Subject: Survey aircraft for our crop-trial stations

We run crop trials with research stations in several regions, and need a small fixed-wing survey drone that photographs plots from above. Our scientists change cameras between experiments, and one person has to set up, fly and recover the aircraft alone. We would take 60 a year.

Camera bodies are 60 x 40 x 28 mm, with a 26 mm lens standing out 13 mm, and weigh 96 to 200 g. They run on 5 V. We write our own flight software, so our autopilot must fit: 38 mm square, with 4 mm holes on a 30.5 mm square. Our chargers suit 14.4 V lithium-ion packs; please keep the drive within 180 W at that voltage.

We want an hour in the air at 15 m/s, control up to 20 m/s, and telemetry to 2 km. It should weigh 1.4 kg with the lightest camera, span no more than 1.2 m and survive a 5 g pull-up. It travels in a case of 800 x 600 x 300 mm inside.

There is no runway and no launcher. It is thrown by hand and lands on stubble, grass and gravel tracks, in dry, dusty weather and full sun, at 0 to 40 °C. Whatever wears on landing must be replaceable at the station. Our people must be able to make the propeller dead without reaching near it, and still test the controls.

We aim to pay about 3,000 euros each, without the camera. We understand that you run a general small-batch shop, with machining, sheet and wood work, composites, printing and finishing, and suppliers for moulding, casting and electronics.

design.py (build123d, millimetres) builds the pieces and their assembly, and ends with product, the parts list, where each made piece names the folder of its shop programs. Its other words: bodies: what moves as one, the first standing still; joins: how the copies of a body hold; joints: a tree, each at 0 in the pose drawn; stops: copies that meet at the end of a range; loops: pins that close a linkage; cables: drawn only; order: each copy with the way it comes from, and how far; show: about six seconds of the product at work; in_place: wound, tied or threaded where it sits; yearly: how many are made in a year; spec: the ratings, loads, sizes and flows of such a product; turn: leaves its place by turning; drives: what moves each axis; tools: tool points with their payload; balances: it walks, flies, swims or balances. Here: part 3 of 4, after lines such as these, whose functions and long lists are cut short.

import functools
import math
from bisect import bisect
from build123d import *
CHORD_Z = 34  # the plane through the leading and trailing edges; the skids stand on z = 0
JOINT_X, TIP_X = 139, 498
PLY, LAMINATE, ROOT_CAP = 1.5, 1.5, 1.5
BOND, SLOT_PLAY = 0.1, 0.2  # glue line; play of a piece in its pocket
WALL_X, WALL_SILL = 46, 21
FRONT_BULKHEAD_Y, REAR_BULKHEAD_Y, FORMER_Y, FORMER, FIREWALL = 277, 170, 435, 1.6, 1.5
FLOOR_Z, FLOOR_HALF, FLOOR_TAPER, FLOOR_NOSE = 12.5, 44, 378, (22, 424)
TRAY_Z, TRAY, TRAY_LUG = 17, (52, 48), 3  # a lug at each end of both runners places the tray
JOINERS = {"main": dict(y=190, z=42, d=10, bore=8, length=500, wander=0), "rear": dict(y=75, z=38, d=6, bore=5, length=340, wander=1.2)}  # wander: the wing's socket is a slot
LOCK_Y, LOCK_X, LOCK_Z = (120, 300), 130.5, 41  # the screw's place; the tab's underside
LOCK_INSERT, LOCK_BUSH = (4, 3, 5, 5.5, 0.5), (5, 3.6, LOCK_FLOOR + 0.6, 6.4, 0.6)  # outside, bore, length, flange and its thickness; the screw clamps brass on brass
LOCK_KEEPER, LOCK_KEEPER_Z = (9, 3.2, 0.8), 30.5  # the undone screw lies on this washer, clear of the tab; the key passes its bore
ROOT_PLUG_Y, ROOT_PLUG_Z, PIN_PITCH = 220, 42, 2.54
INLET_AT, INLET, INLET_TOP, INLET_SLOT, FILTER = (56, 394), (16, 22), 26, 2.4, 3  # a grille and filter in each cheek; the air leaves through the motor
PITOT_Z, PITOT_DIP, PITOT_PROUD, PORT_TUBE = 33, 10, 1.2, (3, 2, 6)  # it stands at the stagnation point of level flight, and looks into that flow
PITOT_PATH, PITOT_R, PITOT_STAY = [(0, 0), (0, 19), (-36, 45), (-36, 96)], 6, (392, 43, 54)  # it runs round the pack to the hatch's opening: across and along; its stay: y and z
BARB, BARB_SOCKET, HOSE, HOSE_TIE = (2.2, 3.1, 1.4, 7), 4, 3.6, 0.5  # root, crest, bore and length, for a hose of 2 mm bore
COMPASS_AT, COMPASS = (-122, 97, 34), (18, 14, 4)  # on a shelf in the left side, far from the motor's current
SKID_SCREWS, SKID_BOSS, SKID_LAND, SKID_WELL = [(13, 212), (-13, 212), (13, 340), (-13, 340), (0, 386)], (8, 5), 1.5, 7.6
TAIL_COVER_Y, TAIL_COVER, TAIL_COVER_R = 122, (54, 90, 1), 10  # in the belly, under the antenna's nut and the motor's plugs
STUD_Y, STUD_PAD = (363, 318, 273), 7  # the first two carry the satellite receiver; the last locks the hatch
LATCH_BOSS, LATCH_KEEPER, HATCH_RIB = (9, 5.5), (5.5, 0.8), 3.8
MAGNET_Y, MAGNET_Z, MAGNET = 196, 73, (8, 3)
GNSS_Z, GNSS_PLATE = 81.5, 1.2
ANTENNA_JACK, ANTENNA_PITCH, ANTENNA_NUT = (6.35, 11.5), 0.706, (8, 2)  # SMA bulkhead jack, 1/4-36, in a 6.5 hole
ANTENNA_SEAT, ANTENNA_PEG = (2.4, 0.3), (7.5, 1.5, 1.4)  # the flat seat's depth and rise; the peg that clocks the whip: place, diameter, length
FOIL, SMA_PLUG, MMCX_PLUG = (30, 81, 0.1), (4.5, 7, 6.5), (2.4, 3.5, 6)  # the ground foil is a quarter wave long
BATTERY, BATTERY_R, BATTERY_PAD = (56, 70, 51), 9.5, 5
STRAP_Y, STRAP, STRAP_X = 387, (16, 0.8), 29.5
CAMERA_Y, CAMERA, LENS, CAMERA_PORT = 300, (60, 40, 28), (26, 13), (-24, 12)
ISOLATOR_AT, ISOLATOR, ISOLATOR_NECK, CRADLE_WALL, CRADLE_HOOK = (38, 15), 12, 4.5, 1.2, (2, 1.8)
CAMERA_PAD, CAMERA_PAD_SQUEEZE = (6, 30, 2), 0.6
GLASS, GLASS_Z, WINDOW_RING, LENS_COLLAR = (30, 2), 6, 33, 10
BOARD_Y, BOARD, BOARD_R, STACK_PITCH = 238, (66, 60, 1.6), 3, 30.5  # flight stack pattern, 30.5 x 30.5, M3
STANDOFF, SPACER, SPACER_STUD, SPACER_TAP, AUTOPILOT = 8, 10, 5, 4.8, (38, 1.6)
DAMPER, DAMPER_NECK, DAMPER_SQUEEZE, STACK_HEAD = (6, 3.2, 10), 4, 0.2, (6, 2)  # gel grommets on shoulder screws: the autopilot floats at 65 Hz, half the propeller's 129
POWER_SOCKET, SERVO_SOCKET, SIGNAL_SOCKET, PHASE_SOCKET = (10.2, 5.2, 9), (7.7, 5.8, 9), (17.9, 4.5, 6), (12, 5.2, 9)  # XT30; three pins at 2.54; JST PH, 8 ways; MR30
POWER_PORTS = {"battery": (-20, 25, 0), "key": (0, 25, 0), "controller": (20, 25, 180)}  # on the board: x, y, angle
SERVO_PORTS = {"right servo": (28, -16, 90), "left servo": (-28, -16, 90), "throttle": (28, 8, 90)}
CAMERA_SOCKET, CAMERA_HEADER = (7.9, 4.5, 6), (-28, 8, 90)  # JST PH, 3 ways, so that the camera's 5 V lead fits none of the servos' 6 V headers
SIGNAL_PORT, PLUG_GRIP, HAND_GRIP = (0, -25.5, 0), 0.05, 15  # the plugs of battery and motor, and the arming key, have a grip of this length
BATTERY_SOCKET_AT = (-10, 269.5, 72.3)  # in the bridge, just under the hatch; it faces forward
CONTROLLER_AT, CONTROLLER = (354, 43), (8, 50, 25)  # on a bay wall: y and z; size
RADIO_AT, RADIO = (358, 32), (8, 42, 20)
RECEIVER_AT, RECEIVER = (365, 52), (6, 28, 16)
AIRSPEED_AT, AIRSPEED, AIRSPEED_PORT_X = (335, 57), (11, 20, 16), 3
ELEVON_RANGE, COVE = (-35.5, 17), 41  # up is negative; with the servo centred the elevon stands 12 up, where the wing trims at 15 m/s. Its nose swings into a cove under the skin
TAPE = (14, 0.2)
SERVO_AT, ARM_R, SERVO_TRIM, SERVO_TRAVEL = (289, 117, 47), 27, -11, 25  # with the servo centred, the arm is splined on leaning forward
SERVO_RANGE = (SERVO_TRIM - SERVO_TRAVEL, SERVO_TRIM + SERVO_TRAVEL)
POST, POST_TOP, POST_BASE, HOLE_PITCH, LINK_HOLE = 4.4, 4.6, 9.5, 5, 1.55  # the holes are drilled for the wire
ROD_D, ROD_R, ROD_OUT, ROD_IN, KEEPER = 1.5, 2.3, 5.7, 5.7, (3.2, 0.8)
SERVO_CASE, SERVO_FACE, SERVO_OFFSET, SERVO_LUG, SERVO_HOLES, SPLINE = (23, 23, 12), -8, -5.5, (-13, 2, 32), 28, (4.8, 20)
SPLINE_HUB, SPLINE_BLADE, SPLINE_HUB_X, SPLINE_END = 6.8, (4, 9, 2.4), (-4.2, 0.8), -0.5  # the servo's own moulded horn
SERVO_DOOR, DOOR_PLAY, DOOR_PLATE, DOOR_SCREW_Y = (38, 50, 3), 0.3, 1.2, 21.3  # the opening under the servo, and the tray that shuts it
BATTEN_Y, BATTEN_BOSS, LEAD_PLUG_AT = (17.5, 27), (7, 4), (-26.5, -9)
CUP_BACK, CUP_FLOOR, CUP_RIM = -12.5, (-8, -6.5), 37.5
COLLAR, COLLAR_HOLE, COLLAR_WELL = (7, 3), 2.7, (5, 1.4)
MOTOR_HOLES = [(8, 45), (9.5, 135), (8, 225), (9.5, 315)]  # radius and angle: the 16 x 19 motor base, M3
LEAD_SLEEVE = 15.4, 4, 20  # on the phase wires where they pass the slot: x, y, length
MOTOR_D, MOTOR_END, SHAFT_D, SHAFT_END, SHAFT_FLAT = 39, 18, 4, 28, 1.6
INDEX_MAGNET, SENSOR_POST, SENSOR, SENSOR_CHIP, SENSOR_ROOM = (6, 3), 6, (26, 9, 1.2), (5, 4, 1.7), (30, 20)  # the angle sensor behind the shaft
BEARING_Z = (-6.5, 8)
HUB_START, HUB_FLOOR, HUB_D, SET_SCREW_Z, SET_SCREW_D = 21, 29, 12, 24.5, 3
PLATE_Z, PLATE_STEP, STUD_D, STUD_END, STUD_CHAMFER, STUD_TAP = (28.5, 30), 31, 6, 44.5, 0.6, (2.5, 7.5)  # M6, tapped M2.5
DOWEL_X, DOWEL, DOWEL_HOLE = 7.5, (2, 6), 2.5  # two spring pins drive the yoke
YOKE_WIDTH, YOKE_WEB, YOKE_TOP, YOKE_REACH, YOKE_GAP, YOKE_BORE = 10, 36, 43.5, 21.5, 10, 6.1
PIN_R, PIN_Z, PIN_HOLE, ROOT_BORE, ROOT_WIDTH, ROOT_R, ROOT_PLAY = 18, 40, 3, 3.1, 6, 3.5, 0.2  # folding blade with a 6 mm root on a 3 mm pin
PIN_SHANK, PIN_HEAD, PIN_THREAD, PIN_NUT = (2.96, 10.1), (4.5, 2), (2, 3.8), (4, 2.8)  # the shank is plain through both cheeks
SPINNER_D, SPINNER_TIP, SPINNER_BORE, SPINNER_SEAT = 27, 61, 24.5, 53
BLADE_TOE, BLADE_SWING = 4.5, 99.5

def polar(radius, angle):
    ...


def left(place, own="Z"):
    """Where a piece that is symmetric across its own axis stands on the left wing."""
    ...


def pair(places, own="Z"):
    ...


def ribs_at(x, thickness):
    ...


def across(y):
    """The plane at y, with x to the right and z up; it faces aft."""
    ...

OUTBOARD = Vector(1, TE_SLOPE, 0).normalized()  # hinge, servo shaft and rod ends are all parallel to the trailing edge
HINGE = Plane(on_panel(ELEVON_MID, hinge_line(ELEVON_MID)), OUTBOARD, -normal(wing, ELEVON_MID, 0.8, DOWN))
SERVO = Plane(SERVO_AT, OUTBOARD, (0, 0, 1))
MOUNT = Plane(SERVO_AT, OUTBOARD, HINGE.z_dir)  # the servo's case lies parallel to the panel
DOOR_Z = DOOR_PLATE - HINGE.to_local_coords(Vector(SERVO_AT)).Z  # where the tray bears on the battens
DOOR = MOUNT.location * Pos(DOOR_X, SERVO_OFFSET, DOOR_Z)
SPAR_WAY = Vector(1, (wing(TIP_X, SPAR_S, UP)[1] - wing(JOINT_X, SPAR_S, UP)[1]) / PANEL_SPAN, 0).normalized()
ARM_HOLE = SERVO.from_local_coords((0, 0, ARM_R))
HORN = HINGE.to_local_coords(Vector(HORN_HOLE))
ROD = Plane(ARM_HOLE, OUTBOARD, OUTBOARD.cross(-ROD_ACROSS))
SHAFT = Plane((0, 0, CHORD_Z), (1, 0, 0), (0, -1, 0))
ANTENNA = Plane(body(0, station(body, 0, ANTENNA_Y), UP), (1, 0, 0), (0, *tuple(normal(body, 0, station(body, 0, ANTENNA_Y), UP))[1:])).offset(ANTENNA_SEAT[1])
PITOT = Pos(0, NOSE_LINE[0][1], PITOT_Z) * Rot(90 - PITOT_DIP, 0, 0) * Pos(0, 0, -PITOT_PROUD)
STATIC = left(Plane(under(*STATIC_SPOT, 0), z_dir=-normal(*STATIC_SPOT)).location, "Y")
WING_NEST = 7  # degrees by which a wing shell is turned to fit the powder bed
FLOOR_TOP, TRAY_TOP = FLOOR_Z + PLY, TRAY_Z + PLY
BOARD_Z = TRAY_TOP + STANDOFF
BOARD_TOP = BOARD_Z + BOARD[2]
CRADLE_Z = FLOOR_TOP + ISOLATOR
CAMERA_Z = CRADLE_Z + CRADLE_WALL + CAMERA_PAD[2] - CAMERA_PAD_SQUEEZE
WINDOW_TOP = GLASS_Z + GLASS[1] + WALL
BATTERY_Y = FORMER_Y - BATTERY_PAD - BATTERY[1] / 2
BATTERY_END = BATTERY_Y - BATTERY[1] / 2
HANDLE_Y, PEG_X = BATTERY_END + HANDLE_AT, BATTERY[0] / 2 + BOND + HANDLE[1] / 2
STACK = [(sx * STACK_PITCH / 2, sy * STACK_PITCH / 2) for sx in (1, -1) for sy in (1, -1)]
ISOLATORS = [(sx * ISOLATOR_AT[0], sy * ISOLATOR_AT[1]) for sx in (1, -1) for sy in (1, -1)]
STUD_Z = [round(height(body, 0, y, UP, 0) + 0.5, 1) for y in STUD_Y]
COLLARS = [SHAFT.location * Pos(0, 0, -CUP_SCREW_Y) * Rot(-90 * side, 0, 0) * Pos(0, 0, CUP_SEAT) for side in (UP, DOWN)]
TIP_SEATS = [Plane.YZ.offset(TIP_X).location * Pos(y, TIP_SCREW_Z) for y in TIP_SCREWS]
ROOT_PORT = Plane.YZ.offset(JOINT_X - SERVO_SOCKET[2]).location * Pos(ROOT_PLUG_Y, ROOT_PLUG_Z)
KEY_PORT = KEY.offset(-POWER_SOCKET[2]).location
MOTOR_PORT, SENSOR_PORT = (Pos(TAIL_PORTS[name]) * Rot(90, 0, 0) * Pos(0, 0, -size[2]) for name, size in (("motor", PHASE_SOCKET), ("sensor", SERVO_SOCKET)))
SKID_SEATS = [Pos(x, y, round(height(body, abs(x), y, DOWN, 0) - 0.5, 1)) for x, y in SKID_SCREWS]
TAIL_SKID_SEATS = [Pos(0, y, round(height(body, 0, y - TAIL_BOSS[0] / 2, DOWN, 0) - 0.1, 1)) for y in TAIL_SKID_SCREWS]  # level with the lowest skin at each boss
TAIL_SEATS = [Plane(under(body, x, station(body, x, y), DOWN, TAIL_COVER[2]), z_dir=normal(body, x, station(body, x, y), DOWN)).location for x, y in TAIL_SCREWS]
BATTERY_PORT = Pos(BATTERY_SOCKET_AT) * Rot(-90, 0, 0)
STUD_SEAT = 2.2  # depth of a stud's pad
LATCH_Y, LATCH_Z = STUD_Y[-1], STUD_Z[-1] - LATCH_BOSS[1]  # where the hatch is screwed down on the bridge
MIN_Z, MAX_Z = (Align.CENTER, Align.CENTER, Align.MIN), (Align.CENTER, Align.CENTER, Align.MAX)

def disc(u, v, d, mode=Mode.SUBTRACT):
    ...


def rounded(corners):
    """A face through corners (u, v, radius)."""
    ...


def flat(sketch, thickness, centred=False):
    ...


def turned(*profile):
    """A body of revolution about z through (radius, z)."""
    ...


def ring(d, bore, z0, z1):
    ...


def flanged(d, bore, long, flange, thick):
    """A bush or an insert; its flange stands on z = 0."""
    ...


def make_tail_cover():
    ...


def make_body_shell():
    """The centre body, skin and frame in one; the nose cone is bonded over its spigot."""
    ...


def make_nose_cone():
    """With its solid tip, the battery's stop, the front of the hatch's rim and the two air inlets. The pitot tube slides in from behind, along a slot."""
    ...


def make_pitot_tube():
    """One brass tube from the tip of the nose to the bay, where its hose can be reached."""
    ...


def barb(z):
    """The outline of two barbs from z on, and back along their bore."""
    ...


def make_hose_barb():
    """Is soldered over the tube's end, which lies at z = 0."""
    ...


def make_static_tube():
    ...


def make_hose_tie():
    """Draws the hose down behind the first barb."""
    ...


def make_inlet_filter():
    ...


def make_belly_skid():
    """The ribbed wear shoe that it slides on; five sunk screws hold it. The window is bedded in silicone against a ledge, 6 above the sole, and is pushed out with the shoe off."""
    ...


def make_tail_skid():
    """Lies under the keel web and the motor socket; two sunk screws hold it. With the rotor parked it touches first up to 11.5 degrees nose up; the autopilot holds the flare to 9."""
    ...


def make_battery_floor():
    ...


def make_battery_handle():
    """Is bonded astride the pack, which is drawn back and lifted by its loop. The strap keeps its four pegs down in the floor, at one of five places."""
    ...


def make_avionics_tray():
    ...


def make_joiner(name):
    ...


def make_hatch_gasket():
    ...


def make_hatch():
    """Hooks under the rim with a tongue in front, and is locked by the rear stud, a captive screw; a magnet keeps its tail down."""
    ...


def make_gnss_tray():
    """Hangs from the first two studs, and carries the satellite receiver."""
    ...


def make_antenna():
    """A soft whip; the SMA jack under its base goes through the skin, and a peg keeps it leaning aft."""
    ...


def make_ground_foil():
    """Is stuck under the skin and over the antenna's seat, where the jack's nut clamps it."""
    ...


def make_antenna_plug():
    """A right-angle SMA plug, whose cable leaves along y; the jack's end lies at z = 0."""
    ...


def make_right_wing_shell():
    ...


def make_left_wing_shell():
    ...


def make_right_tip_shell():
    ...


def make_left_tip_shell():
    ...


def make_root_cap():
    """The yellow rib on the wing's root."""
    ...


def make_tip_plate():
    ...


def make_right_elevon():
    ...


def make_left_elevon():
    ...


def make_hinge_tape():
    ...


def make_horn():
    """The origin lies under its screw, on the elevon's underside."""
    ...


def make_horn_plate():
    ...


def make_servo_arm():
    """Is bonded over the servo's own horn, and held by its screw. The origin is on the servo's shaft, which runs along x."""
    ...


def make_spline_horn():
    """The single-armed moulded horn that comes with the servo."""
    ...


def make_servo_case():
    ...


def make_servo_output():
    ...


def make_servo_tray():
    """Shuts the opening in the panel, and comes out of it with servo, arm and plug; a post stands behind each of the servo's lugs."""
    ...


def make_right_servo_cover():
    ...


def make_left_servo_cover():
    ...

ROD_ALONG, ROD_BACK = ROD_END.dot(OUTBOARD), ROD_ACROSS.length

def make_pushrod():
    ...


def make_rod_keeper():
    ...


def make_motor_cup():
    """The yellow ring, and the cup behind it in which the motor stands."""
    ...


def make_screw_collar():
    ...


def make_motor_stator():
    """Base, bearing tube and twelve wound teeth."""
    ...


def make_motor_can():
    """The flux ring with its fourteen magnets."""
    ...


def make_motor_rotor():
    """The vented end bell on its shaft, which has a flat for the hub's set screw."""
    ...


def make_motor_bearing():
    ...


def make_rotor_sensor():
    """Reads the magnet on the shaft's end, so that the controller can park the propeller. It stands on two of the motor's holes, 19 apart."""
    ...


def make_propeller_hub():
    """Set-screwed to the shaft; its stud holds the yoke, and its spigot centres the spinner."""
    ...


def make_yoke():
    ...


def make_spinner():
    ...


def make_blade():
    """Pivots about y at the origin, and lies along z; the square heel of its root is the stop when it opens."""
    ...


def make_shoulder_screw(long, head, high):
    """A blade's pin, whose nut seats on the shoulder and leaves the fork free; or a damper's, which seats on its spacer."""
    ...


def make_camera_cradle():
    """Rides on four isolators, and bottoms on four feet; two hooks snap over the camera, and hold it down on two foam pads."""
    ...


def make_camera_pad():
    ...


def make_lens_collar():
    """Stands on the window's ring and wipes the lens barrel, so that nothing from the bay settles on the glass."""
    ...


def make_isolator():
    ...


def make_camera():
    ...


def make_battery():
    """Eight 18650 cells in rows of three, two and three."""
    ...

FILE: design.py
def make_battery_strap():
    """Is bonded under the floor, and goes through its slots and round the pack."""
    (wide, thick), high, x = STRAP, BATTERY[2], BATTERY[0] / 2
    loop = lambda t: rounded([(-STRAP_X + thick / 2 - t, -PLY - t, 0.2 + t), (STRAP_X - thick / 2 + t, -PLY - t, 0.2 + t), (STRAP_X - thick / 2 + t, 2, 0), (x + t, high + t, BATTERY_R + t),
                              (-x - t, high + t, BATTERY_R + t), (-STRAP_X + thick / 2 - t, 2, 0)])
    with BuildPart() as strap:
        with BuildSketch(Plane.XZ):
            add(loop(thick))
            add(loop(0), mode=Mode.SUBTRACT)
        extrude(amount=wide / 2, both=True)
    return strap.part


def make_battery_pad():
    with BuildSketch() as outline:
        RectangleRounded(40, 28, 5)
    return flat(outline, BATTERY_PAD)


def make_power_board():
    with BuildSketch() as plan:
        RectangleRounded(*BOARD[:2], BOARD_R)
        for x, y in STACK:
            disc(x, y, 3.2)
        with Locations(*[port[:2] for port in POWER_PORTS.values()]):
            with GridLocations(5, 1, 2, 1):
                Circle(2.7 / 2, mode=Mode.SUBTRACT)  # XT30 pins
    return flat(plan, BOARD[2])

def make_autopilot():
    with BuildPart() as unit:
        with BuildSketch():
            RectangleRounded(AUTOPILOT[0], AUTOPILOT[0], 3.5)
            for x, y in STACK:
                disc(x, y, DAMPER_NECK)
        extrude(amount=AUTOPILOT[1])
        with Locations((0, 0, AUTOPILOT[1])):
            Box(20, 20, 5, align=MIN_Z)  # can over processors, inertial sensors and barometer
            with PolarLocations(16, 4):
                with Locations((0, 5.5), (0, -5.5)):
                    Box(4.3, 9.5, 4.3, align=MIN_Z)
    return unit.part


def make_damper():
    """A grommet through the autopilot's board, which stands on z = 0; the screw's shoulder sets its squeeze."""
    (d, bore, high), neck, thick = DAMPER, DAMPER_NECK / 2, AUTOPILOT[1]
    cushion = (high - thick) / 2 + DAMPER_SQUEEZE
    return turned((bore / 2, -cushion), (d / 2, -cushion), (d / 2, 0), (neck, 0), (neck, thick), (d / 2, thick), (d / 2, thick + cushion), (bore / 2, thick + cushion))


def make_module(size, radius=1.5):
    """A cased or sleeved unit, standing on z = 0."""
    with BuildPart() as unit:
        Box(*size, align=MIN_Z)
        fillet(unit.edges().filter_by(Axis.Y if size[1] > size[0] else Axis.X), radius)
    return unit.part


RADIO_JACK = Pos(0, -RADIO[1] / 2, RADIO[2] / 2 + 2) * Rot(90, 0, 0)
AIRSPEED_PORTS = [Pos(way * AIRSPEED_PORT_X, way * AIRSPEED[1] / 2, AIRSPEED[2] / 2 - 2) * Rot(-90 * way, 0, 0) for way in (1, -1)]  # total pressure forward, static aft


def make_radio():
    with BuildPart() as radio:
        add(make_module(RADIO))
        with Locations(RADIO_JACK):
            Cylinder(MMCX_PLUG[0] / 2, MMCX_PLUG[1], align=MAX_Z, mode=Mode.SUBTRACT)
    return radio.part


def make_radio_plug():
    nose, d, long = MMCX_PLUG
    return turned((0, -3), (nose / 2 + 0.01, -3), (nose / 2 + 0.01, 0), (d / 2, 0), (d / 2, long), (0, long))


def make_airspeed_sensor():
    with BuildPart() as sensor:
        add(make_module(AIRSPEED, 1))
        with Locations(*AIRSPEED_PORTS):
            add(turned(*barb(0), (BARB[2] / 2, 0)))
    return sensor.part


def make_gnss():
    with BuildPart() as unit:
        Box(25, 25, 3.5, align=MIN_Z)
        with Locations((0, 0, 3.5)):
            Box(18, 18, 4, align=MIN_Z)  # ceramic patch
    return unit.part


def keyed(wide, deep):
    """A connector's outline, with two corners cut so that it goes in one way only."""
    Polygon((-wide / 2, -deep / 2), (wide / 2 - 1, -deep / 2), (wide / 2, 1 - deep / 2), (wide / 2, deep / 2 - 1), (wide / 2 - 1, deep / 2), (-wide / 2, deep / 2), align=None)


def make_socket(size):
    wide, deep, high = size
    with BuildPart() as socket:
        with BuildSketch():
            keyed(wide, deep)
        extrude(amount=high)
        with BuildSketch(Plane.XY.offset(1.5)):
            keyed(wide - 1.4, deep - 1.4)
        extrude(amount=high, mode=Mode.SUBTRACT)
    return socket.part


def make_plug(size, grip=0):
    wide, deep, high = size
    with BuildPart() as plug:
        with BuildSketch(Plane.XY.offset(1.5)):
            keyed(wide - 1.4 + PLUG_GRIP, deep - 1.4 + PLUG_GRIP)
        extrude(amount=high - 1.5)
        with BuildSketch(Plane.XY.offset(high)):
            keyed(wide, deep)
        extrude(amount=grip or 0.6 * high)
    return plug.part


# ================================================================ Standard parts

def make_screw(head, d, length):
    """ISO 4762 "cap", ISO 7380 "button", ISO 7380-2 "flange", or a "pan" tapping screw."""
    wide, high = {"cap": {2: (3.8, 2), 2.5: (4.5, 2.5), 3: (5.5, 3)}, "button": {2.5: (4.7, 1.4), 3: (5.7, 1.65)}, "flange": {3: (6.9, 1.65)}, "pan": {2.2: (4.2, 1.8)}}[head][d]
    point = (0.2, 0.8 * d) if head == "pan" else (0.38 * d, 0.12 * d)
    crown = [(wide / 2, high - 0.2), (wide / 2 - 0.2, high)] if head == "cap" else [(wide / 2, 0.15 * high), (0.45 * wide, 0.45 * high), (0.36 * wide, 0.75 * high), (0.22 * wide, high)]
    with BuildPart() as screw:
        add(turned((0, -length), (point[0], -length), (d / 2, point[1] - length), (d / 2, 0), (wide / 2, 0), *crown, (0, high)))
        with BuildSketch(Plane.XY.offset(high)):
            RegularPolygon((0.8 if head == "cap" else 0.62) * d / 2, 6, major_radius=False)
        extrude(amount=-0.6 * high, mode=Mode.SUBTRACT)
    return screw.part


def make_set_screw():
    with BuildPart() as screw:
        add(turned((0, -4), (1.15, -4), (1.5, -3.64), (1.5, 0), (0, 0)))
        with BuildSketch():
            RegularPolygon(0.75, 6, major_radius=False)
        extrude(amount=-1.5, mode=Mode.SUBTRACT)
    return screw.part


def make_nut(d, flats, high, stud=0):
    """A nut or a hexagon spacer, which may have an M3 stud below."""
    with BuildPart() as nut:
        with BuildSketch():
            RegularPolygon(flats / 2, 6, major_radius=False)
        extrude(amount=high)
        with Locations((0, 0, high)):
            Cylinder(d / 2, SPACER_TAP if stud else high, align=MAX_Z, mode=Mode.SUBTRACT)
        if stud:
            Cylinder(3 / 2, stud, align=MAX_Z)
    return nut.part


def make_spring_pin():
    """ISO 8752, closed up as it sits in its hole."""
    d, long = DOWEL
    with BuildPart() as pin:
        add(turned((0.3 * d, 0), (0.42 * d, 0), (d / 2, 0.35), (d / 2, long - 0.35), (0.42 * d, long), (0.3 * d, long)))
        Box(d, 0.15, long, align=(Align.MIN, Align.CENTER, Align.MIN), mode=Mode.SUBTRACT)
    return pin.part


def make_disc(d, high):
    with BuildPart() as part:
        Cylinder(d / 2, high, align=MIN_Z)
    return part.part


# ================================================================ Assembly

FLIP, OUT_X = Rot(180, 0, 0), Rot(0, 90, 0)  # z downward; z along x
AUTOPILOT_Z = BOARD_TOP + SPACER + (DAMPER[2] - AUTOPILOT[1]) / 2
LOCK_SEAT = -LOCK_BUSH[2]
TAIL_FIXINGS = pair(TAIL_SEATS, "Y")
FOIL_BACK = ANTENNA.offset(-ANTENNA_SEAT[0] - FOIL[2]).location
JACK_END = ANTENNA.offset(-ANTENNA_JACK[1]).location
PITOT_END = PITOT * Pos(PITOT_PATH[-1][0], 0, PITOT_PATH[-1][1])
SENSOR_AT = SHAFT.location * Pos(0, 0, CUP_FLOOR[0] - SENSOR_POST) * Rot(0, 0, MOTOR_HOLES[1][1])
LOCKS = pair([Pos(LOCK_X, y, LOCK_Z) for y in LOCK_Y], "Y")
TIPS = pair(TIP_SEATS, "Y")
HORNS = pair(HINGE.location * Pos(HORN.X, HORN.Y), "X")
LUGS = pair([MOUNT.location * Pos(SERVO_LUG[0] + SERVO_LUG[1], SERVO_OFFSET + end * SERVO_HOLES / 2) * OUT_X for end in (1, -1)], "Y")
DOOR_SCREWS = pair([DOOR * Pos(0, end * DOOR_SCREW_Y) * FLIP for end in (1, -1)], "Y")
LEAD_PLUG = MOUNT.location * Pos(*LEAD_PLUG_AT, DOOR_Z + BOND + SERVO_SOCKET[1] / 2) * Rot(-90, 0, 0)
KEEPERS = pair([ROD.location * Pos(x + side * (POST + KEEPER[1] + 0.3) / 2, y) * OUT_X for side in (1, -1) for x, y in ((0, 0), (ROD_ALONG, -ROD_BACK))], "Y")
*STUDS, LATCH = [Pos(0, y, z) for y, z in zip(STUD_Y, STUD_Z)]
GNSS_Y = (STUD_Y[0] + STUD_Y[1]) / 2
POSTS = [Pos(x, BOARD_Y + y) for x, y in STACK]
PINS = [SHAFT.location * Pos(x, 0, PIN_Z) * Rot(-90, 0, 0) * Pos(0, 0, YOKE_WIDTH / 2) for x in (PIN_R, -PIN_R)]


def along_joiner(name):
    return Pos(0, JOINERS[name]["y"], JOINERS[name]["z"]) * OUT_X


def on_board(x, y, angle):
    return Pos(x, BOARD_Y + y, BOARD_TOP) * Rot(0, 0, angle)


def on_wall(hand, at, size):
    return Pos(hand * (WALL_X - BOND - size[0] / 2), at[0], at[1] - size[2] / 2)


RADIO_PORT = on_wall(-1, RADIO_AT, RADIO) * RADIO_JACK
BARBS = [PITOT_END * Pos(0, 0, 1), STATIC * Pos(0, 0, PORT_TUBE[2]), *[on_wall(-1, AIRSPEED_AT, AIRSPEED) * port for port in AIRSPEED_PORTS]]


def copies(places, piece):
    return [place * piece for place in places]


if __name__ == "__main__":
    insert_m3, insert_m25 = ring(4, 3, -4, 0), ring(3.5, 2.5, -4, 0)
    assembly = Compound(children=[
        Location() * make_body_shell(),  # Body shell-1
        Location() * make_nose_cone(),  # Nose cone-1
        *copies(pair(Pos(*INLET_AT, INLET_TOP), "X"), make_inlet_filter()),  # Inlet filter
        Location() * make_belly_skid(),  # Belly skid-1
        *copies([at * FLIP for at in SKID_SEATS], insert_m3),  # Skid insert
        *copies([at * Pos(0, 0, -SKID_LAND) * FLIP for at in SKID_SEATS], make_screw("flange", 3, 5)),  # Skid screw
        Location() * make_tail_skid(),  # Tail skid-1
        *copies([at * FLIP for at in TAIL_SKID_SEATS], insert_m25),  # Tail insert
        *copies([at * Pos(0, 0, -SKID_LAND) * FLIP for at in TAIL_SKID_SEATS], make_screw("button", 2.5, 5)),  # Tail screw
        Location() * make_tail_cover(),  # Tail cover-1
        *copies(TAIL_FIXINGS, insert_m25),  # Cover insert
        *copies([at * Pos(0, 0, TAIL_COVER[2]) for at in TAIL_FIXINGS], make_screw("button", 2.5, 5)),  # Cover screw
        Pos(0, CAMERA_Y, GLASS_Z) * make_disc(*GLASS),  # Window-1
        Pos(0, CAMERA_Y, WINDOW_TOP) * make_lens_collar(),  # Lens collar-1
        Pos(0, 0, FLOOR_Z) * make_battery_floor(),  # Battery floor-1
        Pos(0, BOARD_Y, TRAY_Z) * make_avionics_tray(),  # Avionics tray-1
        *copies(LOCKS, flanged(*LOCK_INSERT)),  # Lock insert
        *copies([at * Pos(0, 0, LOCK_SEAT) for at in LOCKS], flanged(*LOCK_BUSH)),  # Lock bush
        *copies([at * Pos(0, 0, LOCK_SEAT) * FLIP for at in LOCKS], make_screw("button", 3, 8)),  # Lock screw
        *copies([at * Pos(0, 0, LOCK_KEEPER_Z - LOCK_KEEPER[2] - LOCK_Z) for at in LOCKS], ring(*LOCK_KEEPER[:2], 0, LOCK_KEEPER[2])),  # Lock keeper
        along_joiner("main") * make_joiner("main"),  # Main joiner-1
        along_joiner("rear") * make_joiner("rear"),  # Rear joiner-1
        *copies(pair(ROOT_PORT, "Y"), make_socket(SERVO_SOCKET)),  # Root socket
        *copies(pair(ROOT_PORT, "Y"), make_plug(SERVO_SOCKET)),  # Root plug
        KEY_PORT * make_socket(POWER_SOCKET),  # Key socket-1
        KEY_PORT * make_plug(POWER_SOCKET, HAND_GRIP),  # Arming key-1
        BATTERY_PORT * make_socket(POWER_SOCKET),  # Battery socket-1
        BATTERY_PORT * make_plug(POWER_SOCKET, HAND_GRIP),  # Battery plug-1
        MOTOR_PORT * make_socket(PHASE_SOCKET),  # Motor socket-1
        MOTOR_PORT * make_plug(PHASE_SOCKET, HAND_GRIP),  # Motor plug-1
        SENSOR_PORT * make_socket(SERVO_SOCKET),  # Sensor socket-1
        SENSOR_PORT * make_plug(SERVO_SOCKET),  # Sensor plug-1

        Location() * make_hatch_gasket(),  # Hatch gasket-1
        Location() * make_hatch(),  # Hatch-1
        Location() * make_gnss_tray(),  # GNSS tray-1
        *copies(STUDS, make_screw("cap", 3, 6)),  # Hatch stud
        *copies([at * Pos(0, 0, -STUD_SEAT) for at in STUDS], insert_m3),  # Stud insert
        LATCH * make_screw("cap", 3, 10),  # Latch screw-1
        Pos(0, LATCH_Y, LATCH_Z + 0.4) * ring(LATCH_KEEPER[0], 3, 0, LATCH_KEEPER[1]),  # Latch keeper-1
        Pos(0, LATCH_Y, LATCH_Z) * insert_m3,  # Latch insert-1
        *copies([Pos(0, MAGNET_Y, MAGNET_Z - MAGNET[1]), Pos(0, MAGNET_Y, MAGNET_Z)], make_disc(*MAGNET)),  # Magnet
        Pos(0, GNSS_Y, GNSS_Z + GNSS_PLATE) * make_gnss(),  # Satellite receiver-1
        Pos(COMPASS_AT) * make_module(COMPASS, 1),  # Compass-1
        ANTENNA.location * make_antenna(),  # Antenna-1
        Location() * make_ground_foil(),  # Ground foil-1
        FOIL_BACK * FLIP * make_nut(ANTENNA_JACK[0], *ANTENNA_NUT),  # Antenna nut-1
        JACK_END * make_antenna_plug(),  # Antenna plug-1
        RADIO_PORT * make_radio_plug(),  # Radio plug-1
        PITOT * make_pitot_tube(),  # Pitot tube-1
        PITOT_END * make_hose_barb(),  # Hose barb-1
        STATIC * make_static_tube(),  # Static tube-1
        *copies([at * Pos(0, 0, 1) for at in BARBS], make_hose_tie()),  # Hose tie

        Rot(0, 0, -WING_NEST) * make_right_wing_shell(),  # Right wing shell-1
        Rot(0, 0, WING_NEST) * make_left_wing_shell(),  # Left wing shell-1
        Location() * make_right_tip_shell(),  # Right tip shell-1
        Location() * make_left_tip_shell(),  # Left tip shell-1
        *copies(ribs_at(JOINT_X + BOND, ROOT_CAP), make_root_cap()),  # Root cap
        *copies(ribs_at(TIP_X, LAMINATE), make_tip_plate()),  # Tip plate
        *copies(TIPS, insert_m25),  # Tip insert
        *copies([at * Pos(0, 0, LAMINATE) for at in TIPS], make_screw("cap", 2.5, 5)),  # Tip screw

        HINGE.location * make_right_elevon(),  # Right elevon-1
        left(HINGE.location, "X") * make_left_elevon(),  # Left elevon-1
        *copies(pair(HINGE.offset(-TAPE[1] / 2).location), make_hinge_tape()),  # Hinge tape
        *copies(HORNS, make_horn()),  # Horn
        *copies(HORNS, make_horn_plate()),  # Horn plate
        *copies([at * Pos(0, 0, -1) * FLIP for at in HORNS], make_screw("pan", 2.2, 9.5)),  # Horn screw
        *copies(DOOR_SCREWS, insert_m25),  # Batten insert
        *copies(pair(DOOR, "Y"), make_servo_tray()),  # Servo tray
        *copies([at * Pos(0, 0, DOOR_PLATE) for at in DOOR_SCREWS], make_screw("button", 2.5, 5)),  # Batten screw
        *copies(pair(LEAD_PLUG, "Y"), make_socket(SERVO_SOCKET)),  # Lead socket
        *copies(pair(LEAD_PLUG, "Y"), make_plug(SERVO_SOCKET)),  # Lead plug
        Location() * make_right_servo_cover(),  # Right servo cover-1
        Location() * make_left_servo_cover(),  # Left servo cover-1
        *copies(pair(MOUNT.location), make_servo_case()),  # Servo case
        *copies(pair(SERVO.location), make_servo_output()),  # Servo output
        *copies(LUGS, make_screw("pan", 2.2, 6.5)),  # Servo screw
        *copies(pair(SERVO.location, "Y"), make_spline_horn()),  # Spline horn
        *copies(pair(SERVO.location, "Y"), make_servo_arm()),  # Servo arm
        *copies(pair(SERVO.location * Pos(POST / 2, 0) * OUT_X, "Y"), make_screw("cap", 2, 6)),  # Arm screw
        *copies(pair(ROD.location), make_pushrod()),  # Pushrod
        *copies(KEEPERS, make_rod_keeper()),  # Rod keeper

        SHAFT.location * make_motor_cup(),  # Motor cup-1
        *copies(COLLARS, make_screw_collar()),  # Screw collar
        *copies([at * Pos(0, 0, COLLAR_WELL[1]) for at in COLLARS], make_screw("button", 2.5, 6)),  # Cup screw
        SHAFT.location * make_motor_stator(),  # Motor stator-1
        *copies([SHAFT.location * Pos(0, 0, z) for z in BEARING_Z], make_motor_bearing()),  # Motor bearing
        SHAFT.location * make_motor_can(),  # Motor can-1
        SHAFT.location * make_motor_rotor(),  # Motor rotor-1
        *copies([SHAFT.location * Pos(*polar(*hole), CUP_FLOOR[0]) * FLIP for hole in MOTOR_HOLES[::2]], make_screw("button", 3, 5)),  # Motor screw
        *copies([SHAFT.location * Pos(*polar(*hole), CUP_FLOOR[0]) * FLIP for hole in MOTOR_HOLES[1::2]], make_nut(3, 5, SENSOR_POST, stud=SPACER_STUD)),  # Sensor post
        SHAFT.location * Pos(0, 0, CUP_FLOOR[1] - 1.5) * FLIP * make_disc(*INDEX_MAGNET),  # Index magnet-1
        SENSOR_AT * make_rotor_sensor(),  # Rotor sensor-1
        *copies([SENSOR_AT * Pos(end * MOTOR_HOLES[1][0], 0, -SENSOR[2]) * FLIP for end in (1, -1)], make_screw("button", 3, 5)),  # Sensor screw
        SHAFT.location * Pos(LEAD_SLEEVE[0], 0, -LEAD_SLEEVE[1]) * FLIP * ring(5.2, 4.4, 0, LEAD_SLEEVE[2]),  # Lead sleeve-1
        SHAFT.location * make_propeller_hub(),  # Propeller hub-1
        SHAFT.location * Pos(0, SHAFT_FLAT + 4, SET_SCREW_Z) * Rot(-90, 0, 0) * make_set_screw(),  # Set screw-1
        *copies([SHAFT.location * Pos(x, 0, PLATE_Z[0]) for x in (DOWEL_X, -DOWEL_X)], make_spring_pin()),  # Drive pin
        SHAFT.location * make_yoke(),  # Yoke-1
        SHAFT.location * Pos(0, 0, YOKE_WEB) * make_nut(6, 10, 7),  # Yoke nut-1
        *copies([SHAFT.location * Rot(0, 0, turn) * Pos(-PIN_R, 0, PIN_Z) * Rot(0, BLADE_TOE, 0) for turn in (180, 0)], make_blade()),  # Blade
        *copies(PINS, make_shoulder_screw(PIN_SHANK[1], *PIN_HEAD)),  # Blade pin
        *copies([at * Pos(0, 0, -PIN_SHANK[1]) * FLIP for at in PINS], make_nut(PIN_THREAD[0], *PIN_NUT)),  # Blade nut
        SHAFT.location * make_spinner(),  # Spinner-1
        SHAFT.location * Pos(0, 0, SPINNER_SEAT) * make_screw("cap", 2.5, 14),  # Spinner screw-1

        Pos(0, BATTERY_Y, FLOOR_TOP) * make_battery(),  # Battery-1
        Pos(0, STRAP_Y, FLOOR_TOP) * make_battery_strap(),  # Battery strap-1
        across(FORMER_Y).location * Pos(0, FLOOR_TOP + BATTERY[2] / 2) * make_battery_pad(),  # Battery pad-1
        Pos(0, HANDLE_Y, FLOOR_TOP) * make_battery_handle(),  # Battery handle-1
        *copies([Pos(x, CAMERA_Y + y, FLOOR_TOP) for x, y in ISOLATORS], make_isolator()),  # Isolator
        Pos(0, CAMERA_Y, CRADLE_Z) * make_camera_cradle(),  # Camera cradle-1
        *copies(pair(Pos((CAMERA[0] - CAMERA_PAD[0] - 1) / 2, CAMERA_Y, CRADLE_Z + CRADLE_WALL), "X"), make_camera_pad()),  # Camera pad
        Pos(0, CAMERA_Y, CAMERA_Z) * make_camera(),  # Camera-1
        *copies([at * Pos(0, 0, TRAY_Z) * FLIP for at in POSTS], make_screw("button", 3, 5)),  # Tray screw
        *copies([at * Pos(0, 0, TRAY_TOP) for at in POSTS], make_nut(3, 5, STANDOFF)),  # Standoff
        Pos(0, BOARD_Y, BOARD_Z) * make_power_board(),  # Power board-1
        *copies([at * Pos(0, 0, BOARD_TOP) for at in POSTS], make_nut(PIN_THREAD[0], 5, SPACER, stud=SPACER_STUD)),  # Spacer
        *copies([at * Pos(0, 0, AUTOPILOT_Z) for at in POSTS], make_damper()),  # Damper
        Pos(0, BOARD_Y, AUTOPILOT_Z) * make_autopilot(),  # Autopilot-1
        *copies([at * Pos(0, 0, BOARD_TOP + SPACER + DAMPER[2]) for at in POSTS], make_shoulder_screw(DAMPER[2], *STACK_HEAD)),  # Stack screw
        *copies([on_board(*port) for port in POWER_PORTS.values()], make_socket(POWER_SOCKET)),  # Power socket
        *copies([on_board(*port) for port in POWER_PORTS.values()], make_plug(POWER_SOCKET)),  # Power plug
        *copies([on_board(*port) for port in SERVO_PORTS.values()], make_socket(SERVO_SOCKET)),  # Servo socket
        *copies([on_board(*port) for port in SERVO_PORTS.values()], make_plug(SERVO_SOCKET)),  # Servo plug
        on_board(*CAMERA_HEADER) * make_socket(CAMERA_SOCKET),  # Camera socket-1
        on_board(*CAMERA_HEADER) * make_plug(CAMERA_SOCKET),  # Camera plug-1
        on_board(*SIGNAL_PORT) * make_socket(SIGNAL_SOCKET),  # Signal socket-1
        on_board(*SIGNAL_PORT) * make_plug(SIGNAL_SOCKET),  # Signal plug-1
        on_wall(1, CONTROLLER_AT, CONTROLLER) * make_module(CONTROLLER),  # Speed controller-1
        on_wall(-1, RADIO_AT, RADIO) * make_radio(),  # Telemetry radio-1
        on_wall(-1, RECEIVER_AT, RECEIVER) * make_module(RECEIVER),  # Control receiver-1
        on_wall(-1, AIRSPEED_AT, AIRSPEED) * make_airspeed_sensor(),  # Airspeed sensor-1
    ])


# ================================================================ The product

def made(name, material, finish, **more):
    return {name: {"folder": name.lower().replace(" ", "_"), "material": material, "finish": finish, **more}}


def unit(name, finish, material, grams, **more):
    return {"bought": name, "finish": finish, "material": material, "grams": grams, **more}


def carbon_tube(d, bore, length, **_):
    return unit(f"carbon fibre tube {d:g} x {bore:g} x {length:.0f}, ground h9, ends chamfered", "#26282b plastic", "carbon fibre", round(math.pi / 4 * (d * d - bore * bore) * length * 0.0015, 1))


def thread(d, pitch, start, end, male=False):
    return {"male": male, "d": d, "pitch": pitch, "from": list(start), "to": list(end)}


def all_of(name, count, first=1):
    return [f"{name}-{k}" for k in range(first, first + count)]


def joined(how, piece, *others):
    return [[piece, other, how] for other in others]


def put(names, way=None, travel=60):
    step = {"put": [names] if isinstance(names, str) else names}
    return {**step, "from": list(way), "travel": travel} if way else step


def led(name, *moves):
    """A piece that is led in by several moves, given from its place outward."""
    return {"put": [name], "path": [list(move) for move in moves]}


def lead(d, colour, *points):
    """A cable through these points; a fourth item gives the way in which it runs there."""
    spots = [Vector(*p[:3]) for p in points]
    ways = [Vector(p[3]) if len(p) > 3 else (spots[min(k + 1, len(spots) - 1)] - spots[max(k - 1, 0)]) for k, p in enumerate(points)]
    return {"d": d, "finish": colour + " rubber", "through": [["frame", list(spot), list(way.normalized())] for spot, way in zip(spots, ways)]}


def end_of(place, z, way, x=0):
    """A cable's point on the axis of a plug or tube, or x beside it; way 1 runs along that axis."""
    return *(place * Pos(x, 0, z)).position, Plane(place).z_dir * way


def on_plug(port, size, way, x=0):
    return end_of(on_board(*port), 1.6 * size[2], way, x)


def on_autopilot(x, y):
    return x, BOARD_Y + y, AUTOPILOT_Z + 5.9, BELOW


TOP, BELOW, FORE, AFT, RIGHT, LEFT = (0, 0, 1), (0, 0, -1), (0, 1, 0), (0, -1, 0), (1, 0, 0), (-1, 0, 0)
HANDS = [("Right", 1, 1), ("Left", 2, -1)]
BLACK, YELLOW, ORANGE, GOLD, WOOD, NYLON = "#2b2b2d paint", "#f2d935 paint", "#f59a0c plastic", "#d8bd2a aluminium", "birch", "dark grey plastic"
MOTOR = "brushless outrunner motor, 39 mm, 12N14P, 620 rpm/V, 14.4 V 180 W"
SERVO_NAME = "metal-gear micro servo, 6 V, 0.25 N m, 0.10 s/60 deg"
CONTROLLER_END, RADIO_END = CONTROLLER_AT[0] - CONTROLLER[1] / 2, RADIO_AT[0] - RADIO[1] / 2
NOSE_UP, NOSE_DOWN = SERVO_RANGE


def handed_way(way, hand):
    x, y, z = way
    return hand * x, y, z


def wing_joins(side, k, hand):
    shell, two = f"{side} wing shell-1", lambda name: all_of(name, 2, 2 * k - 1)
    return [*joined("glue", shell, f"{side} tip shell-1", f"Root cap-{k}", f"Hinge tape-{k}", f"{side} servo cover-1"),
            *joined("press", shell, *two("Lock insert"), *two("Batten insert")), *joined("press", f"{side} tip shell-1", *two("Tip insert")),
            [f"Servo tray-{k}", f"Lead socket-{k}", "glue"], [f"Servo arm-{k}", f"Spline horn-{k}", "glue"],
            *joined("glue", f"{side} elevon-1", f"Hinge tape-{k}", f"Horn-{k}"), *joined("press", f"Pushrod-{k}", *all_of("Rod keeper", 4, 4 * k - 3))]


def wing_steps(side, k, hand):
    out, inboard, along, back = (hand, 0, 0), (-hand, 0, 0), handed_way(OUTBOARD, hand), handed_way(-OUTBOARD, hand)
    two = lambda name: all_of(name, 2, 2 * k - 1)
    name, up, down, ahead = side.lower(), handed_way(HINGE.z_dir, hand), handed_way(-HINGE.z_dir, hand), handed_way(HINGE.y_dir, hand)
    return [
        {"group": f"{name} tip", "steps": [put(f"{side} tip shell-1"), put(two("Tip insert"), out, 10)]},
        {"group": f"{name} servo arm", "steps": [put(f"Servo arm-{k}"), put(f"Spline horn-{k}", back, 10)]},
        {"group": f"{name} servo", "steps": [
            put(f"Servo tray-{k}"), put(f"Lead socket-{k}", up, 25), put([f"Servo case-{k}", f"Servo output-{k}"], up, 30), put(two("Servo screw"), along, 12),
            put(f"@{name} servo arm", along, 8), put(f"Arm screw-{k}", along, 10), put(f"Lead plug-{k}", ahead, 15)]},
        {"group": f"{name} elevon", "steps": [put(f"{side} elevon-1"), put(f"Horn-{k}", up, 20), put(f"Horn plate-{k}", down, 10), put(f"Horn screw-{k}", down, 15)]},
        {"group": f"{name} link", "steps": [put(f"Pushrod-{k}"), put(all_of("Rod keeper", 2, 4 * k - 3), back, 8)]},
        {"group": f"{name} wing", "steps": [
            put(f"{side} wing shell-1"), put(two("Lock insert"), BELOW, 10), put(two("Batten insert"), down, 10), put(f"@{name} tip", handed_way(SPAR_WAY, hand), 30),
            put(f"Root cap-{k}", inboard, 25), put(f"{side} servo cover-1", TOP, 30), put(f"@{name} servo", down, 60), put(two("Batten screw"), down, 12),
            put(f"@{name} elevon", TOP, 30), put(f"Hinge tape-{k}", BELOW, 10), put(f"@{name} link", along, 20), put(all_of("Rod keeper", 2, 4 * k - 1), back, 8),
            put(f"Tip plate-{k}", out, 15), put(two("Tip screw"), out, 15)]}]

def wing_joints(side, k, hand):
    name, axis = side.lower(), handed_way(OUTBOARD, hand) if hand > 0 else handed_way(-OUTBOARD, hand)
    return [{"name": f"{name} servo", "type": "hinge", "on": "frame", "moves": f"{name} arm", "at": handed_way(SERVO_AT, hand), "axis": axis, "range": SERVO_RANGE},  # the autopilot's limits
            {"name": f"{name} rod", "type": "hinge", "on": f"{name} arm", "moves": f"{name} pushrod", "at": handed_way(ARM_HOLE, hand), "axis": axis},
            {"name": f"{name} elevon hinge", "type": "hinge", "on": "frame", "moves": f"{name} elevon", "at": handed_way(HINGE.origin, hand), "axis": axis, "range": ELEVON_RANGE, "flexes": f"Hinge tape-{k}"},
            {"name": f"{name} blade fold", "type": "hinge", "on": "rotor", "moves": f"{name} blade", "at": (hand * PIN_R, -PIN_Z, CHORD_Z), "axis": (0, 0, hand), "range": [0, BLADE_SWING],
             "holds_by": "load", "lifted": True}]


def servo_leads(side, k, hand):
    """Pulse, plus and minus on pins 1, 2 and 3 of every plug: from the board to the root socket; from the root plug to the tray, with slack to draw out both; from there to the servo."""
    port, leads, ahead = SERVO_PORTS[side.lower() + " servo"], [], HINGE.y_dir
    x = lambda *p: (*handed_way(p[:3], hand), *[handed_way(way, hand) for way in p[3:]])
    for core, colour in ((-1, "orange"), (0, "red"), (1, "brown")):
        pin, flat_lead, case, top = PIN_PITCH * core, 1.3 * core, SERVO_OFFSET + SERVO_CASE[1] / 2, 1.6 * SERVO_SOCKET[2]
        leads += [lead(1.2, colour, on_plug(port, SERVO_SOCKET, 1, pin), x(WALL_X - 6, ROOT_PLUG_Y + 2 + flat_lead, 51, RIGHT), x(90, ROOT_PLUG_Y + flat_lead, 44), x(*end_of(ROOT_PORT, 0, 1, pin))),
                  lead(1.2, colour, x(*end_of(ROOT_PORT, top, 1, pin)), x(170 + flat_lead, 210 + flat_lead / 2, 34), x(180 + flat_lead, 188, 30.5), x(150 + flat_lead, 152, 33), x(174 + flat_lead, 122, 35, AFT),
                       x(192, 86 + flat_lead, 37 + flat_lead, RIGHT), x(222, 122, 37 + flat_lead, RIGHT), x(250, 101 - flat_lead, 36 + flat_lead, RIGHT), x(*end_of(LEAD_PLUG, 0, 1, pin))),
                  lead(1.2, colour, x(*end_of(LEAD_PLUG, top, 1, pin)), x(*MOUNT.from_local_coords((LEAD_PLUG_AT[0] + flat_lead, case + 8, -8)), HINGE.z_dir),
                       x(*MOUNT.from_local_coords((LEAD_PLUG_AT[0] + flat_lead, case, 0)), -ahead))]
    return leads


def power_leads(pole, colour):
    """One wire of each heavy pair: pack to its plug, its socket to the board, board to the arming key, board to the speed controller."""
    pin, near, x = 2.5 * pole, 1.4 * pole, BATTERY_SOCKET_AT[0]
    battery, key, controller = POWER_PORTS.values()
    return [lead(2.6, colour, (x + near, BATTERY_END, 60, AFT), (x + near, 344, 65), (x + near, 322, 77), end_of(BATTERY_PORT, POWER_SOCKET[2] + HAND_GRIP, -1, pin)),
            lead(2.6, colour, end_of(BATTERY_PORT, 0, -1, pin), (x - 2.5 + pin, 259, 62, (-0.4, 0, -1)), on_plug(battery, POWER_SOCKET, -1, pin)),
            lead(2.6, "red", on_plug(key, POWER_SOCKET, 1, pin), (14, 262, 60.5 - near, RIGHT), (35, 278, 60.5 - near), (40, 300, 61 - near, FORE), (40, 372, 61 - near, FORE),
                 (35, 396, 44 - near), end_of(KEY_PORT, 0, 1, -pin)),
            lead(2.6, colour, on_plug(controller, POWER_SOCKET, 1, pin), (25 - near, 269 + near, 53.5), (36 - near, 281, 53.5), (40 - near, 304, 50), (42 - near, CONTROLLER_END, 49, FORE))]


def phase_wires(k, colour):
    """From the controller along the bay wall to the socket over the tail cover; from its plug, under the rear joiner and through the sleeve, to the windings."""
    (dx, dz), (x, y, long), pin = polar(1.16, 180 + 120 * -k), LEAD_SLEEVE, -3.5 * k
    return [lead(2, colour, (42, CONTROLLER_END, 36 + 3 * k, AFT), (38, 278, 35 + 3 * k, AFT), (37.5, 216, 30 + 2.5 * k, AFT), (24 - k, 194, 28 + 2 * k), end_of(MOTOR_PORT, 0, 1, pin)),
            lead(2, colour, end_of(MOTOR_PORT, POWER_SOCKET[2] + HAND_GRIP, 1, pin), (12 + pin, 118, 38 + k), (x + dx, 75, 28.5 + 1.5 * k), (x + dx, y + long, CHORD_Z + dz, AFT),
                 (x + dx, y, CHORD_Z + dz, AFT), (x + dx - 0.2, 1.5, CHORD_Z + dz, AFT))]


product = {
    "name": "Flying-wing crop survey drone",
    "yearly": 60,
    "pieces": {
        **{name: made(name, "PA12", BLACK)[name] for name in ("Body shell", "Nose cone", "Right wing shell", "Left wing shell", "Right tip shell", "Left tip shell")},
        **made("Tail cover", "PA12", BLACK), **made("Pitot tube", "brass C260", "black paint"),
        **made("Root cap", "ABS", YELLOW), **made("Hatch", "PA12", YELLOW), **made("Right elevon", "cedar", YELLOW), **made("Left elevon", "cedar", YELLOW),
        **made("Hinge tape", "fabric", "black fabric", flexible=True),
        **made("Tip plate", "phenolic laminate", "#3b3d3c plastic"),
        **made("Battery floor", "plywood", WOOD), **made("Avionics tray", "plywood", WOOD),
        **{name: made(name, "foam", "dark grey foam")[name] for name in ("Battery pad", "Camera pad", "Lens collar", "Inlet filter")},
        **{name: made(name, "PA12", NYLON)[name] for name in ("Belly skid", "Tail skid", "Battery handle", "GNSS tray", "Servo tray", "Camera cradle")},
        **made("Right servo cover", "PA12", "#151516 plastic"), **made("Left servo cover", "PA12", "#151516 plastic"),
        **made("Servo arm", "PA12", ORANGE), **made("Horn", "PA12", ORANGE), **made("Horn plate", "PA12", ORANGE), **made("Pushrod", "stainless steel 304", "stainless steel"),
        **made("Motor cup", "aluminium 6061-T6", GOLD), **made("Screw collar", "aluminium 6061-T6", GOLD), **made("Propeller hub", "aluminium 6061-T6", "aluminium"),
        **made("Yoke", "aluminium 6061-T6", "#2a2a2c aluminium"), **made("Spinner", "aluminium 6061-T6", GOLD), **made("Power board", "FR4", "green plastic"),

        "Main joiner": carbon_tube(**JOINERS["main"]), "Rear joiner": carbon_tube(**JOINERS["rear"]),
        "Window": unit("toughened optical window 30 x 2", "clear", "glass", 3.5),
        "Hatch gasket": unit("self-adhesive open-cell PU foam strip 3 x 3, 3 kPa at 25 %", "black foam", "foam", 0.2),
        "Battery strap": unit("rubber-faced hook-and-loop strap 16 x 250", "red fabric", "fabric", 2.5),
        "Isolator": unit(f"snap-in silicone camera damper 9 x {ISOLATOR}", "blue rubber", "silicone", 0.8),
        "Damper": unit("silicone gel grommet 6 x 3.2 x 10.4 for a 4 mm hole, modulus 40 kPa", "blue rubber", "silicone", 0.2),
        "Rod keeper": unit("toothed push-on keeper for 1.5 mm wire", "stainless steel", "stainless steel 304", 0.04),
        "Latch keeper": unit("nylon retaining washer for M3", "white plastic", "PA6", 0.02),
        "Drive pin": unit("spring pin ISO 8752 2 x 6", "blackened steel", "spring steel", 0.1), "Lead sleeve": unit("silicone sleeve 5.2 x 4.4 x 20", "black rubber", "silicone", 0.2),
        "Static tube": unit("flush static port 3 x 13, barbed for a hose of 2 mm bore", "black paint", "brass", 0.4),
        "Hose barb": unit("solder-on hose barb, 3 mm tube to a hose of 2 mm bore", "brass", "brass", 0.4), "Hose tie": unit("locking wire 0.5", "stainless steel", "stainless steel 304", 0.02),
        "Lock insert": unit("flanged brass heat-set insert M3 x 5", "brass", "brass", 0.3, threads=[thread(3, 0.5, (0, 0, 0), (0, 0, LOCK_INSERT[2]))]),
        "Lock bush": unit("flanged brass compression limiter 5 x 3.6 x 3", "brass", "brass", 0.3), "Lock keeper": unit("nylon washer DIN 9021 M3, 9 x 3.2 x 0.8", "white plastic", "PA6", 0.05),
        "Skid screw": unit("flanged button screw ISO 7380-2 M3 x 5", "stainless steel", "stainless steel 304", 0.5, threads=[thread(3, 0.5, (0, 0, 0), (0, 0, -5), True)]),
        "Stack screw": unit("precision shoulder screw 3 x 10, M2, 6 mm head", "stainless steel", "stainless steel 304", 1, threads=[thread(PIN_THREAD[0], 0.4, (0, 0, -DAMPER[2]), (0, 0, -DAMPER[2] - PIN_THREAD[1]), True)]),
        "Standoff": unit("aluminium standoff M3 x 8, female", "aluminium", "aluminium", 0.3, threads=[thread(3, 0.5, (0, 0, 0), (0, 0, STANDOFF))]),
        "Spacer": unit("aluminium standoff 10 long, M3 male, M2 female", "aluminium", "aluminium", 0.6,
                       threads=[thread(PIN_THREAD[0], 0.4, (0, 0, SPACER), (0, 0, SPACER - SPACER_TAP)), thread(3, 0.5, (0, 0, 0), (0, 0, -SPACER_STUD), True)]),
        "Sensor post": unit("aluminium standoff M3 x 6, male and female", "aluminium", "aluminium", 0.35,
                            threads=[thread(3, 0.5, (0, 0, SENSOR_POST), (0, 0, SENSOR_POST - SPACER_TAP)), thread(3, 0.5, (0, 0, 0), (0, 0, -SPACER_STUD), True)]),
        "Rotor sensor": unit("magnetic angle sensor board, 5 V, pulse-width output", "blue plastic", "FR4", 0.7), "Index magnet": unit("diametric neodymium magnet 6 x 3", "chrome", "neodymium", 0.6),
        "Motor stator": unit(MOTOR, "copper", "electrical steel", 35, threads=[thread(3, 0.5, (*polar(*hole), CUP_FLOOR[1]), (*polar(*hole), CUP_FLOOR[1] + 4.5)) for hole in MOTOR_HOLES]),
        "Motor bearing": unit(MOTOR, "steel", "bearing steel 100Cr6", 1), "Motor can": unit(MOTOR, GOLD, "steel", 22), "Motor rotor": unit(MOTOR, "aluminium", "aluminium", 9),
        "Blade": unit("folding propeller blade 9.5 x 8, 6 mm root, for a 3 mm pin", "#3a3a3c plastic", "PA6-GF30", 4),
        "Blade pin": unit("precision shoulder screw 3 x 10, M2, hardened", "stainless steel", "stainless steel 420", 0.8,
                          threads=[thread(PIN_THREAD[0], 0.4, (0, 0, -PIN_SHANK[1]), (0, 0, -PIN_SHANK[1] - PIN_THREAD[1]), True)]),
        "Blade nut": unit("nylon-insert lock nut M2, 4 across flats", "stainless steel", "stainless steel 304", 0.2, threads=[thread(PIN_THREAD[0], 0.4, (0, 0, 0), (0, 0, PIN_NUT[1]))]),
        "Servo case": unit(SERVO_NAME, "black plastic", "PA6-GF30", 13), "Servo output": unit(SERVO_NAME, "brass", "brass", 1, threads=[thread(2, 0.4, (SPLINE_END, 0, 0), (-6, 0, 0))]),
        "Spline horn": unit("moulded single-arm horn for a 4.8 mm, 20-tooth output", "black plastic", "PA6-GF30", 0.2),
        "Battery": unit("lithium-ion pack 4S2P 18650, 14.4 V 7 Ah 20 A, with protection board and thermistor", "#2f5fa8 plastic", "lithium-ion cells", 388),
        "Camera": unit("20 MP mapping camera, 5 V 3 W", "black plastic", "aluminium", 96),
        "Autopilot": unit("autopilot 30.5 x 30.5 with two inertial sensors and barometer, 5 V 1.5 W", "#20242a plastic", "FR4", 9),
        "Speed controller": unit("brushless speed controller 30 A, 2 to 4 cells, with brake and propeller parking", "#b02020 plastic", "FR4", 22),
        "Telemetry radio": unit("telemetry radio 900 MHz, 5 V 0.5 W", "black plastic", "ABS", 9), "Control receiver": unit("control receiver 2.4 GHz, 5 V 0.3 W", "black plastic", "ABS", 3),
        "Airspeed sensor": unit("differential pressure airspeed sensor with barbed ports and a barometer on the static one, 5 V", "#3c3c40 plastic", "FR4", 3),
        "Satellite receiver": unit("satellite receiver with patch antenna, 5 V 0.2 W", "#c9a27a plastic", "FR4", 9), "Compass": unit("three-axis compass module, 5 V", "blue plastic", "FR4", 1),
        "Antenna": unit("900 MHz whip antenna with an SMA bulkhead jack under its base", "#1c1c1c plastic", "TPE", 5,
                        threads=[thread(ANTENNA_JACK[0], ANTENNA_PITCH, (0, 0, 0), (0, 0, -ANTENNA_JACK[1]), True)]),
        "Antenna nut": unit("SMA bulkhead nut 1/4-36, 8 across flats", "brass", "brass", 0.4, threads=[thread(ANTENNA_JACK[0], ANTENNA_PITCH, (0, 0, 0), (0, 0, ANTENNA_NUT[1]))]),
        "Antenna plug": unit("right-angle SMA crimp plug for RG178", "brass", "brass", 3, threads=[thread(ANTENNA_JACK[0], ANTENNA_PITCH, (0, 0, SMA_PLUG[0]), (0, 0, 0))]),
        "Radio plug": unit("MMCX crimp plug for RG178", "brass", "brass", 0.4),
        "Ground foil": unit("self-adhesive copper tape, 30 wide, 35 um", "copper", "copper", 0.9, flexible=True),
        "Motor socket": unit("MR30 in-line connector, 3 poles, 15 A", "yellow plastic", "PA6", 1.1), "Motor plug": unit("MR30 plug with grip sleeve, 3 poles, 15 A", "yellow plastic", "PA6", 1.4),
        "Power socket": unit("XT30 board connector, 15 A", "yellow plastic", "PA6", 0.9), "Power plug": unit("XT30 plug, 15 A", "yellow plastic", "PA6", 0.9),
        **{name: unit("XT30 in-line connector, 15 A", "yellow plastic", "PA6", 0.9) for name in ("Battery socket", "Key socket")},
        "Battery plug": unit("XT30 plug with grip sleeve, 15 A", "yellow plastic", "PA6", 1.3), "Arming key": unit("XT30 shorting plug with grip, 15 A", "red plastic", "PA6", 1.6),
        "Servo socket": unit("keyed header, 3 pins at 2.54, 3 A", "white plastic", "PA6", 0.3),
        **{name: unit("keyed in-line socket, 3 pins at 2.54, 3 A", "white plastic", "PA6", 0.3) for name in ("Root socket", "Lead socket", "Sensor socket")},
        **{name: unit("keyed plug, 3 pins at 2.54, 3 A", "black plastic", "PA6", 0.3) for name in ("Servo plug", "Root plug", "Lead plug", "Sensor plug")},
        "Camera socket": unit("JST PH header, 3 ways, 2 A", "white plastic", "PA6", 0.2), "Camera plug": unit("JST PH plug, 3 ways, 2 A", "white plastic", "PA6", 0.2),
        "Signal socket": unit("JST PH header, 8 ways", "white plastic", "PA6", 0.4), "Signal plug": unit("JST PH plug, 8 ways", "white plastic", "PA6", 0.4),
        **{name: {"bought": size} for name, size in {
            "Skid insert": "INSERT M3x4", "Stud insert": "INSERT M3x4", "Latch insert": "INSERT M3x4", "Tip insert": "INSERT M2.5x4", "Batten insert": "INSERT M2.5x4",
            "Cover insert": "INSERT M2.5x4", "Tail insert": "INSERT M2.5x4", "Magnet": "MAGNET 8x3", "Batten screw": "ISO7380 M2.5x5", "Cover screw": "ISO7380 M2.5x5",
            "Horn screw": "TAPPING 2.2x9.5", "Servo screw": "TAPPING 2.2x6.5", "Arm screw": "ISO4762 M2x6", "Motor screw": "ISO7380 M3x5",
            "Set screw": "ISO4026 M3x4", "Yoke nut": "ISO7040 M6", "Spinner screw": "ISO4762 M2.5x14", "Tray screw": "ISO7380 M3x5", "Sensor screw": "ISO7380 M3x5"}.items()},
        **{name: {"bought": size, "finish": "stainless steel"} for name, size in {
            "Hatch stud": "ISO4762 M3x6", "Latch screw": "ISO4762 M3x10", "Tip screw": "ISO4762 M2.5x5", "Lock screw": "ISO7380 M3x8", "Tail screw": "ISO7380 M2.5x5"}.items()},
        "Cup screw": {"bought": "ISO7380 M2.5x6", "finish": "brass"},
    },
    "bodies": {
        "frame": ["Body shell-1"],
        "rotor": ["Motor rotor-1", "Motor can-1", "Index magnet-1", "Propeller hub-1", "Set screw-1", *all_of("Drive pin", 2), "Yoke-1", "Yoke nut-1", *all_of("Blade pin", 2), *all_of("Blade nut", 2), "Spinner-1", "Spinner screw-1"],
        **{f"{side.lower()} {link}": names for side, k, _ in HANDS for link, names in {
            "arm": [f"Servo output-{k}", f"Spline horn-{k}", f"Servo arm-{k}", f"Arm screw-{k}"], "pushrod": [f"Pushrod-{k}", *all_of("Rod keeper", 4, 4 * k - 3)],
            "elevon": [f"{side} elevon-1", f"Horn-{k}", f"Horn plate-{k}", f"Horn screw-{k}"], "blade": [f"Blade-{k}"]}.items()},
    },
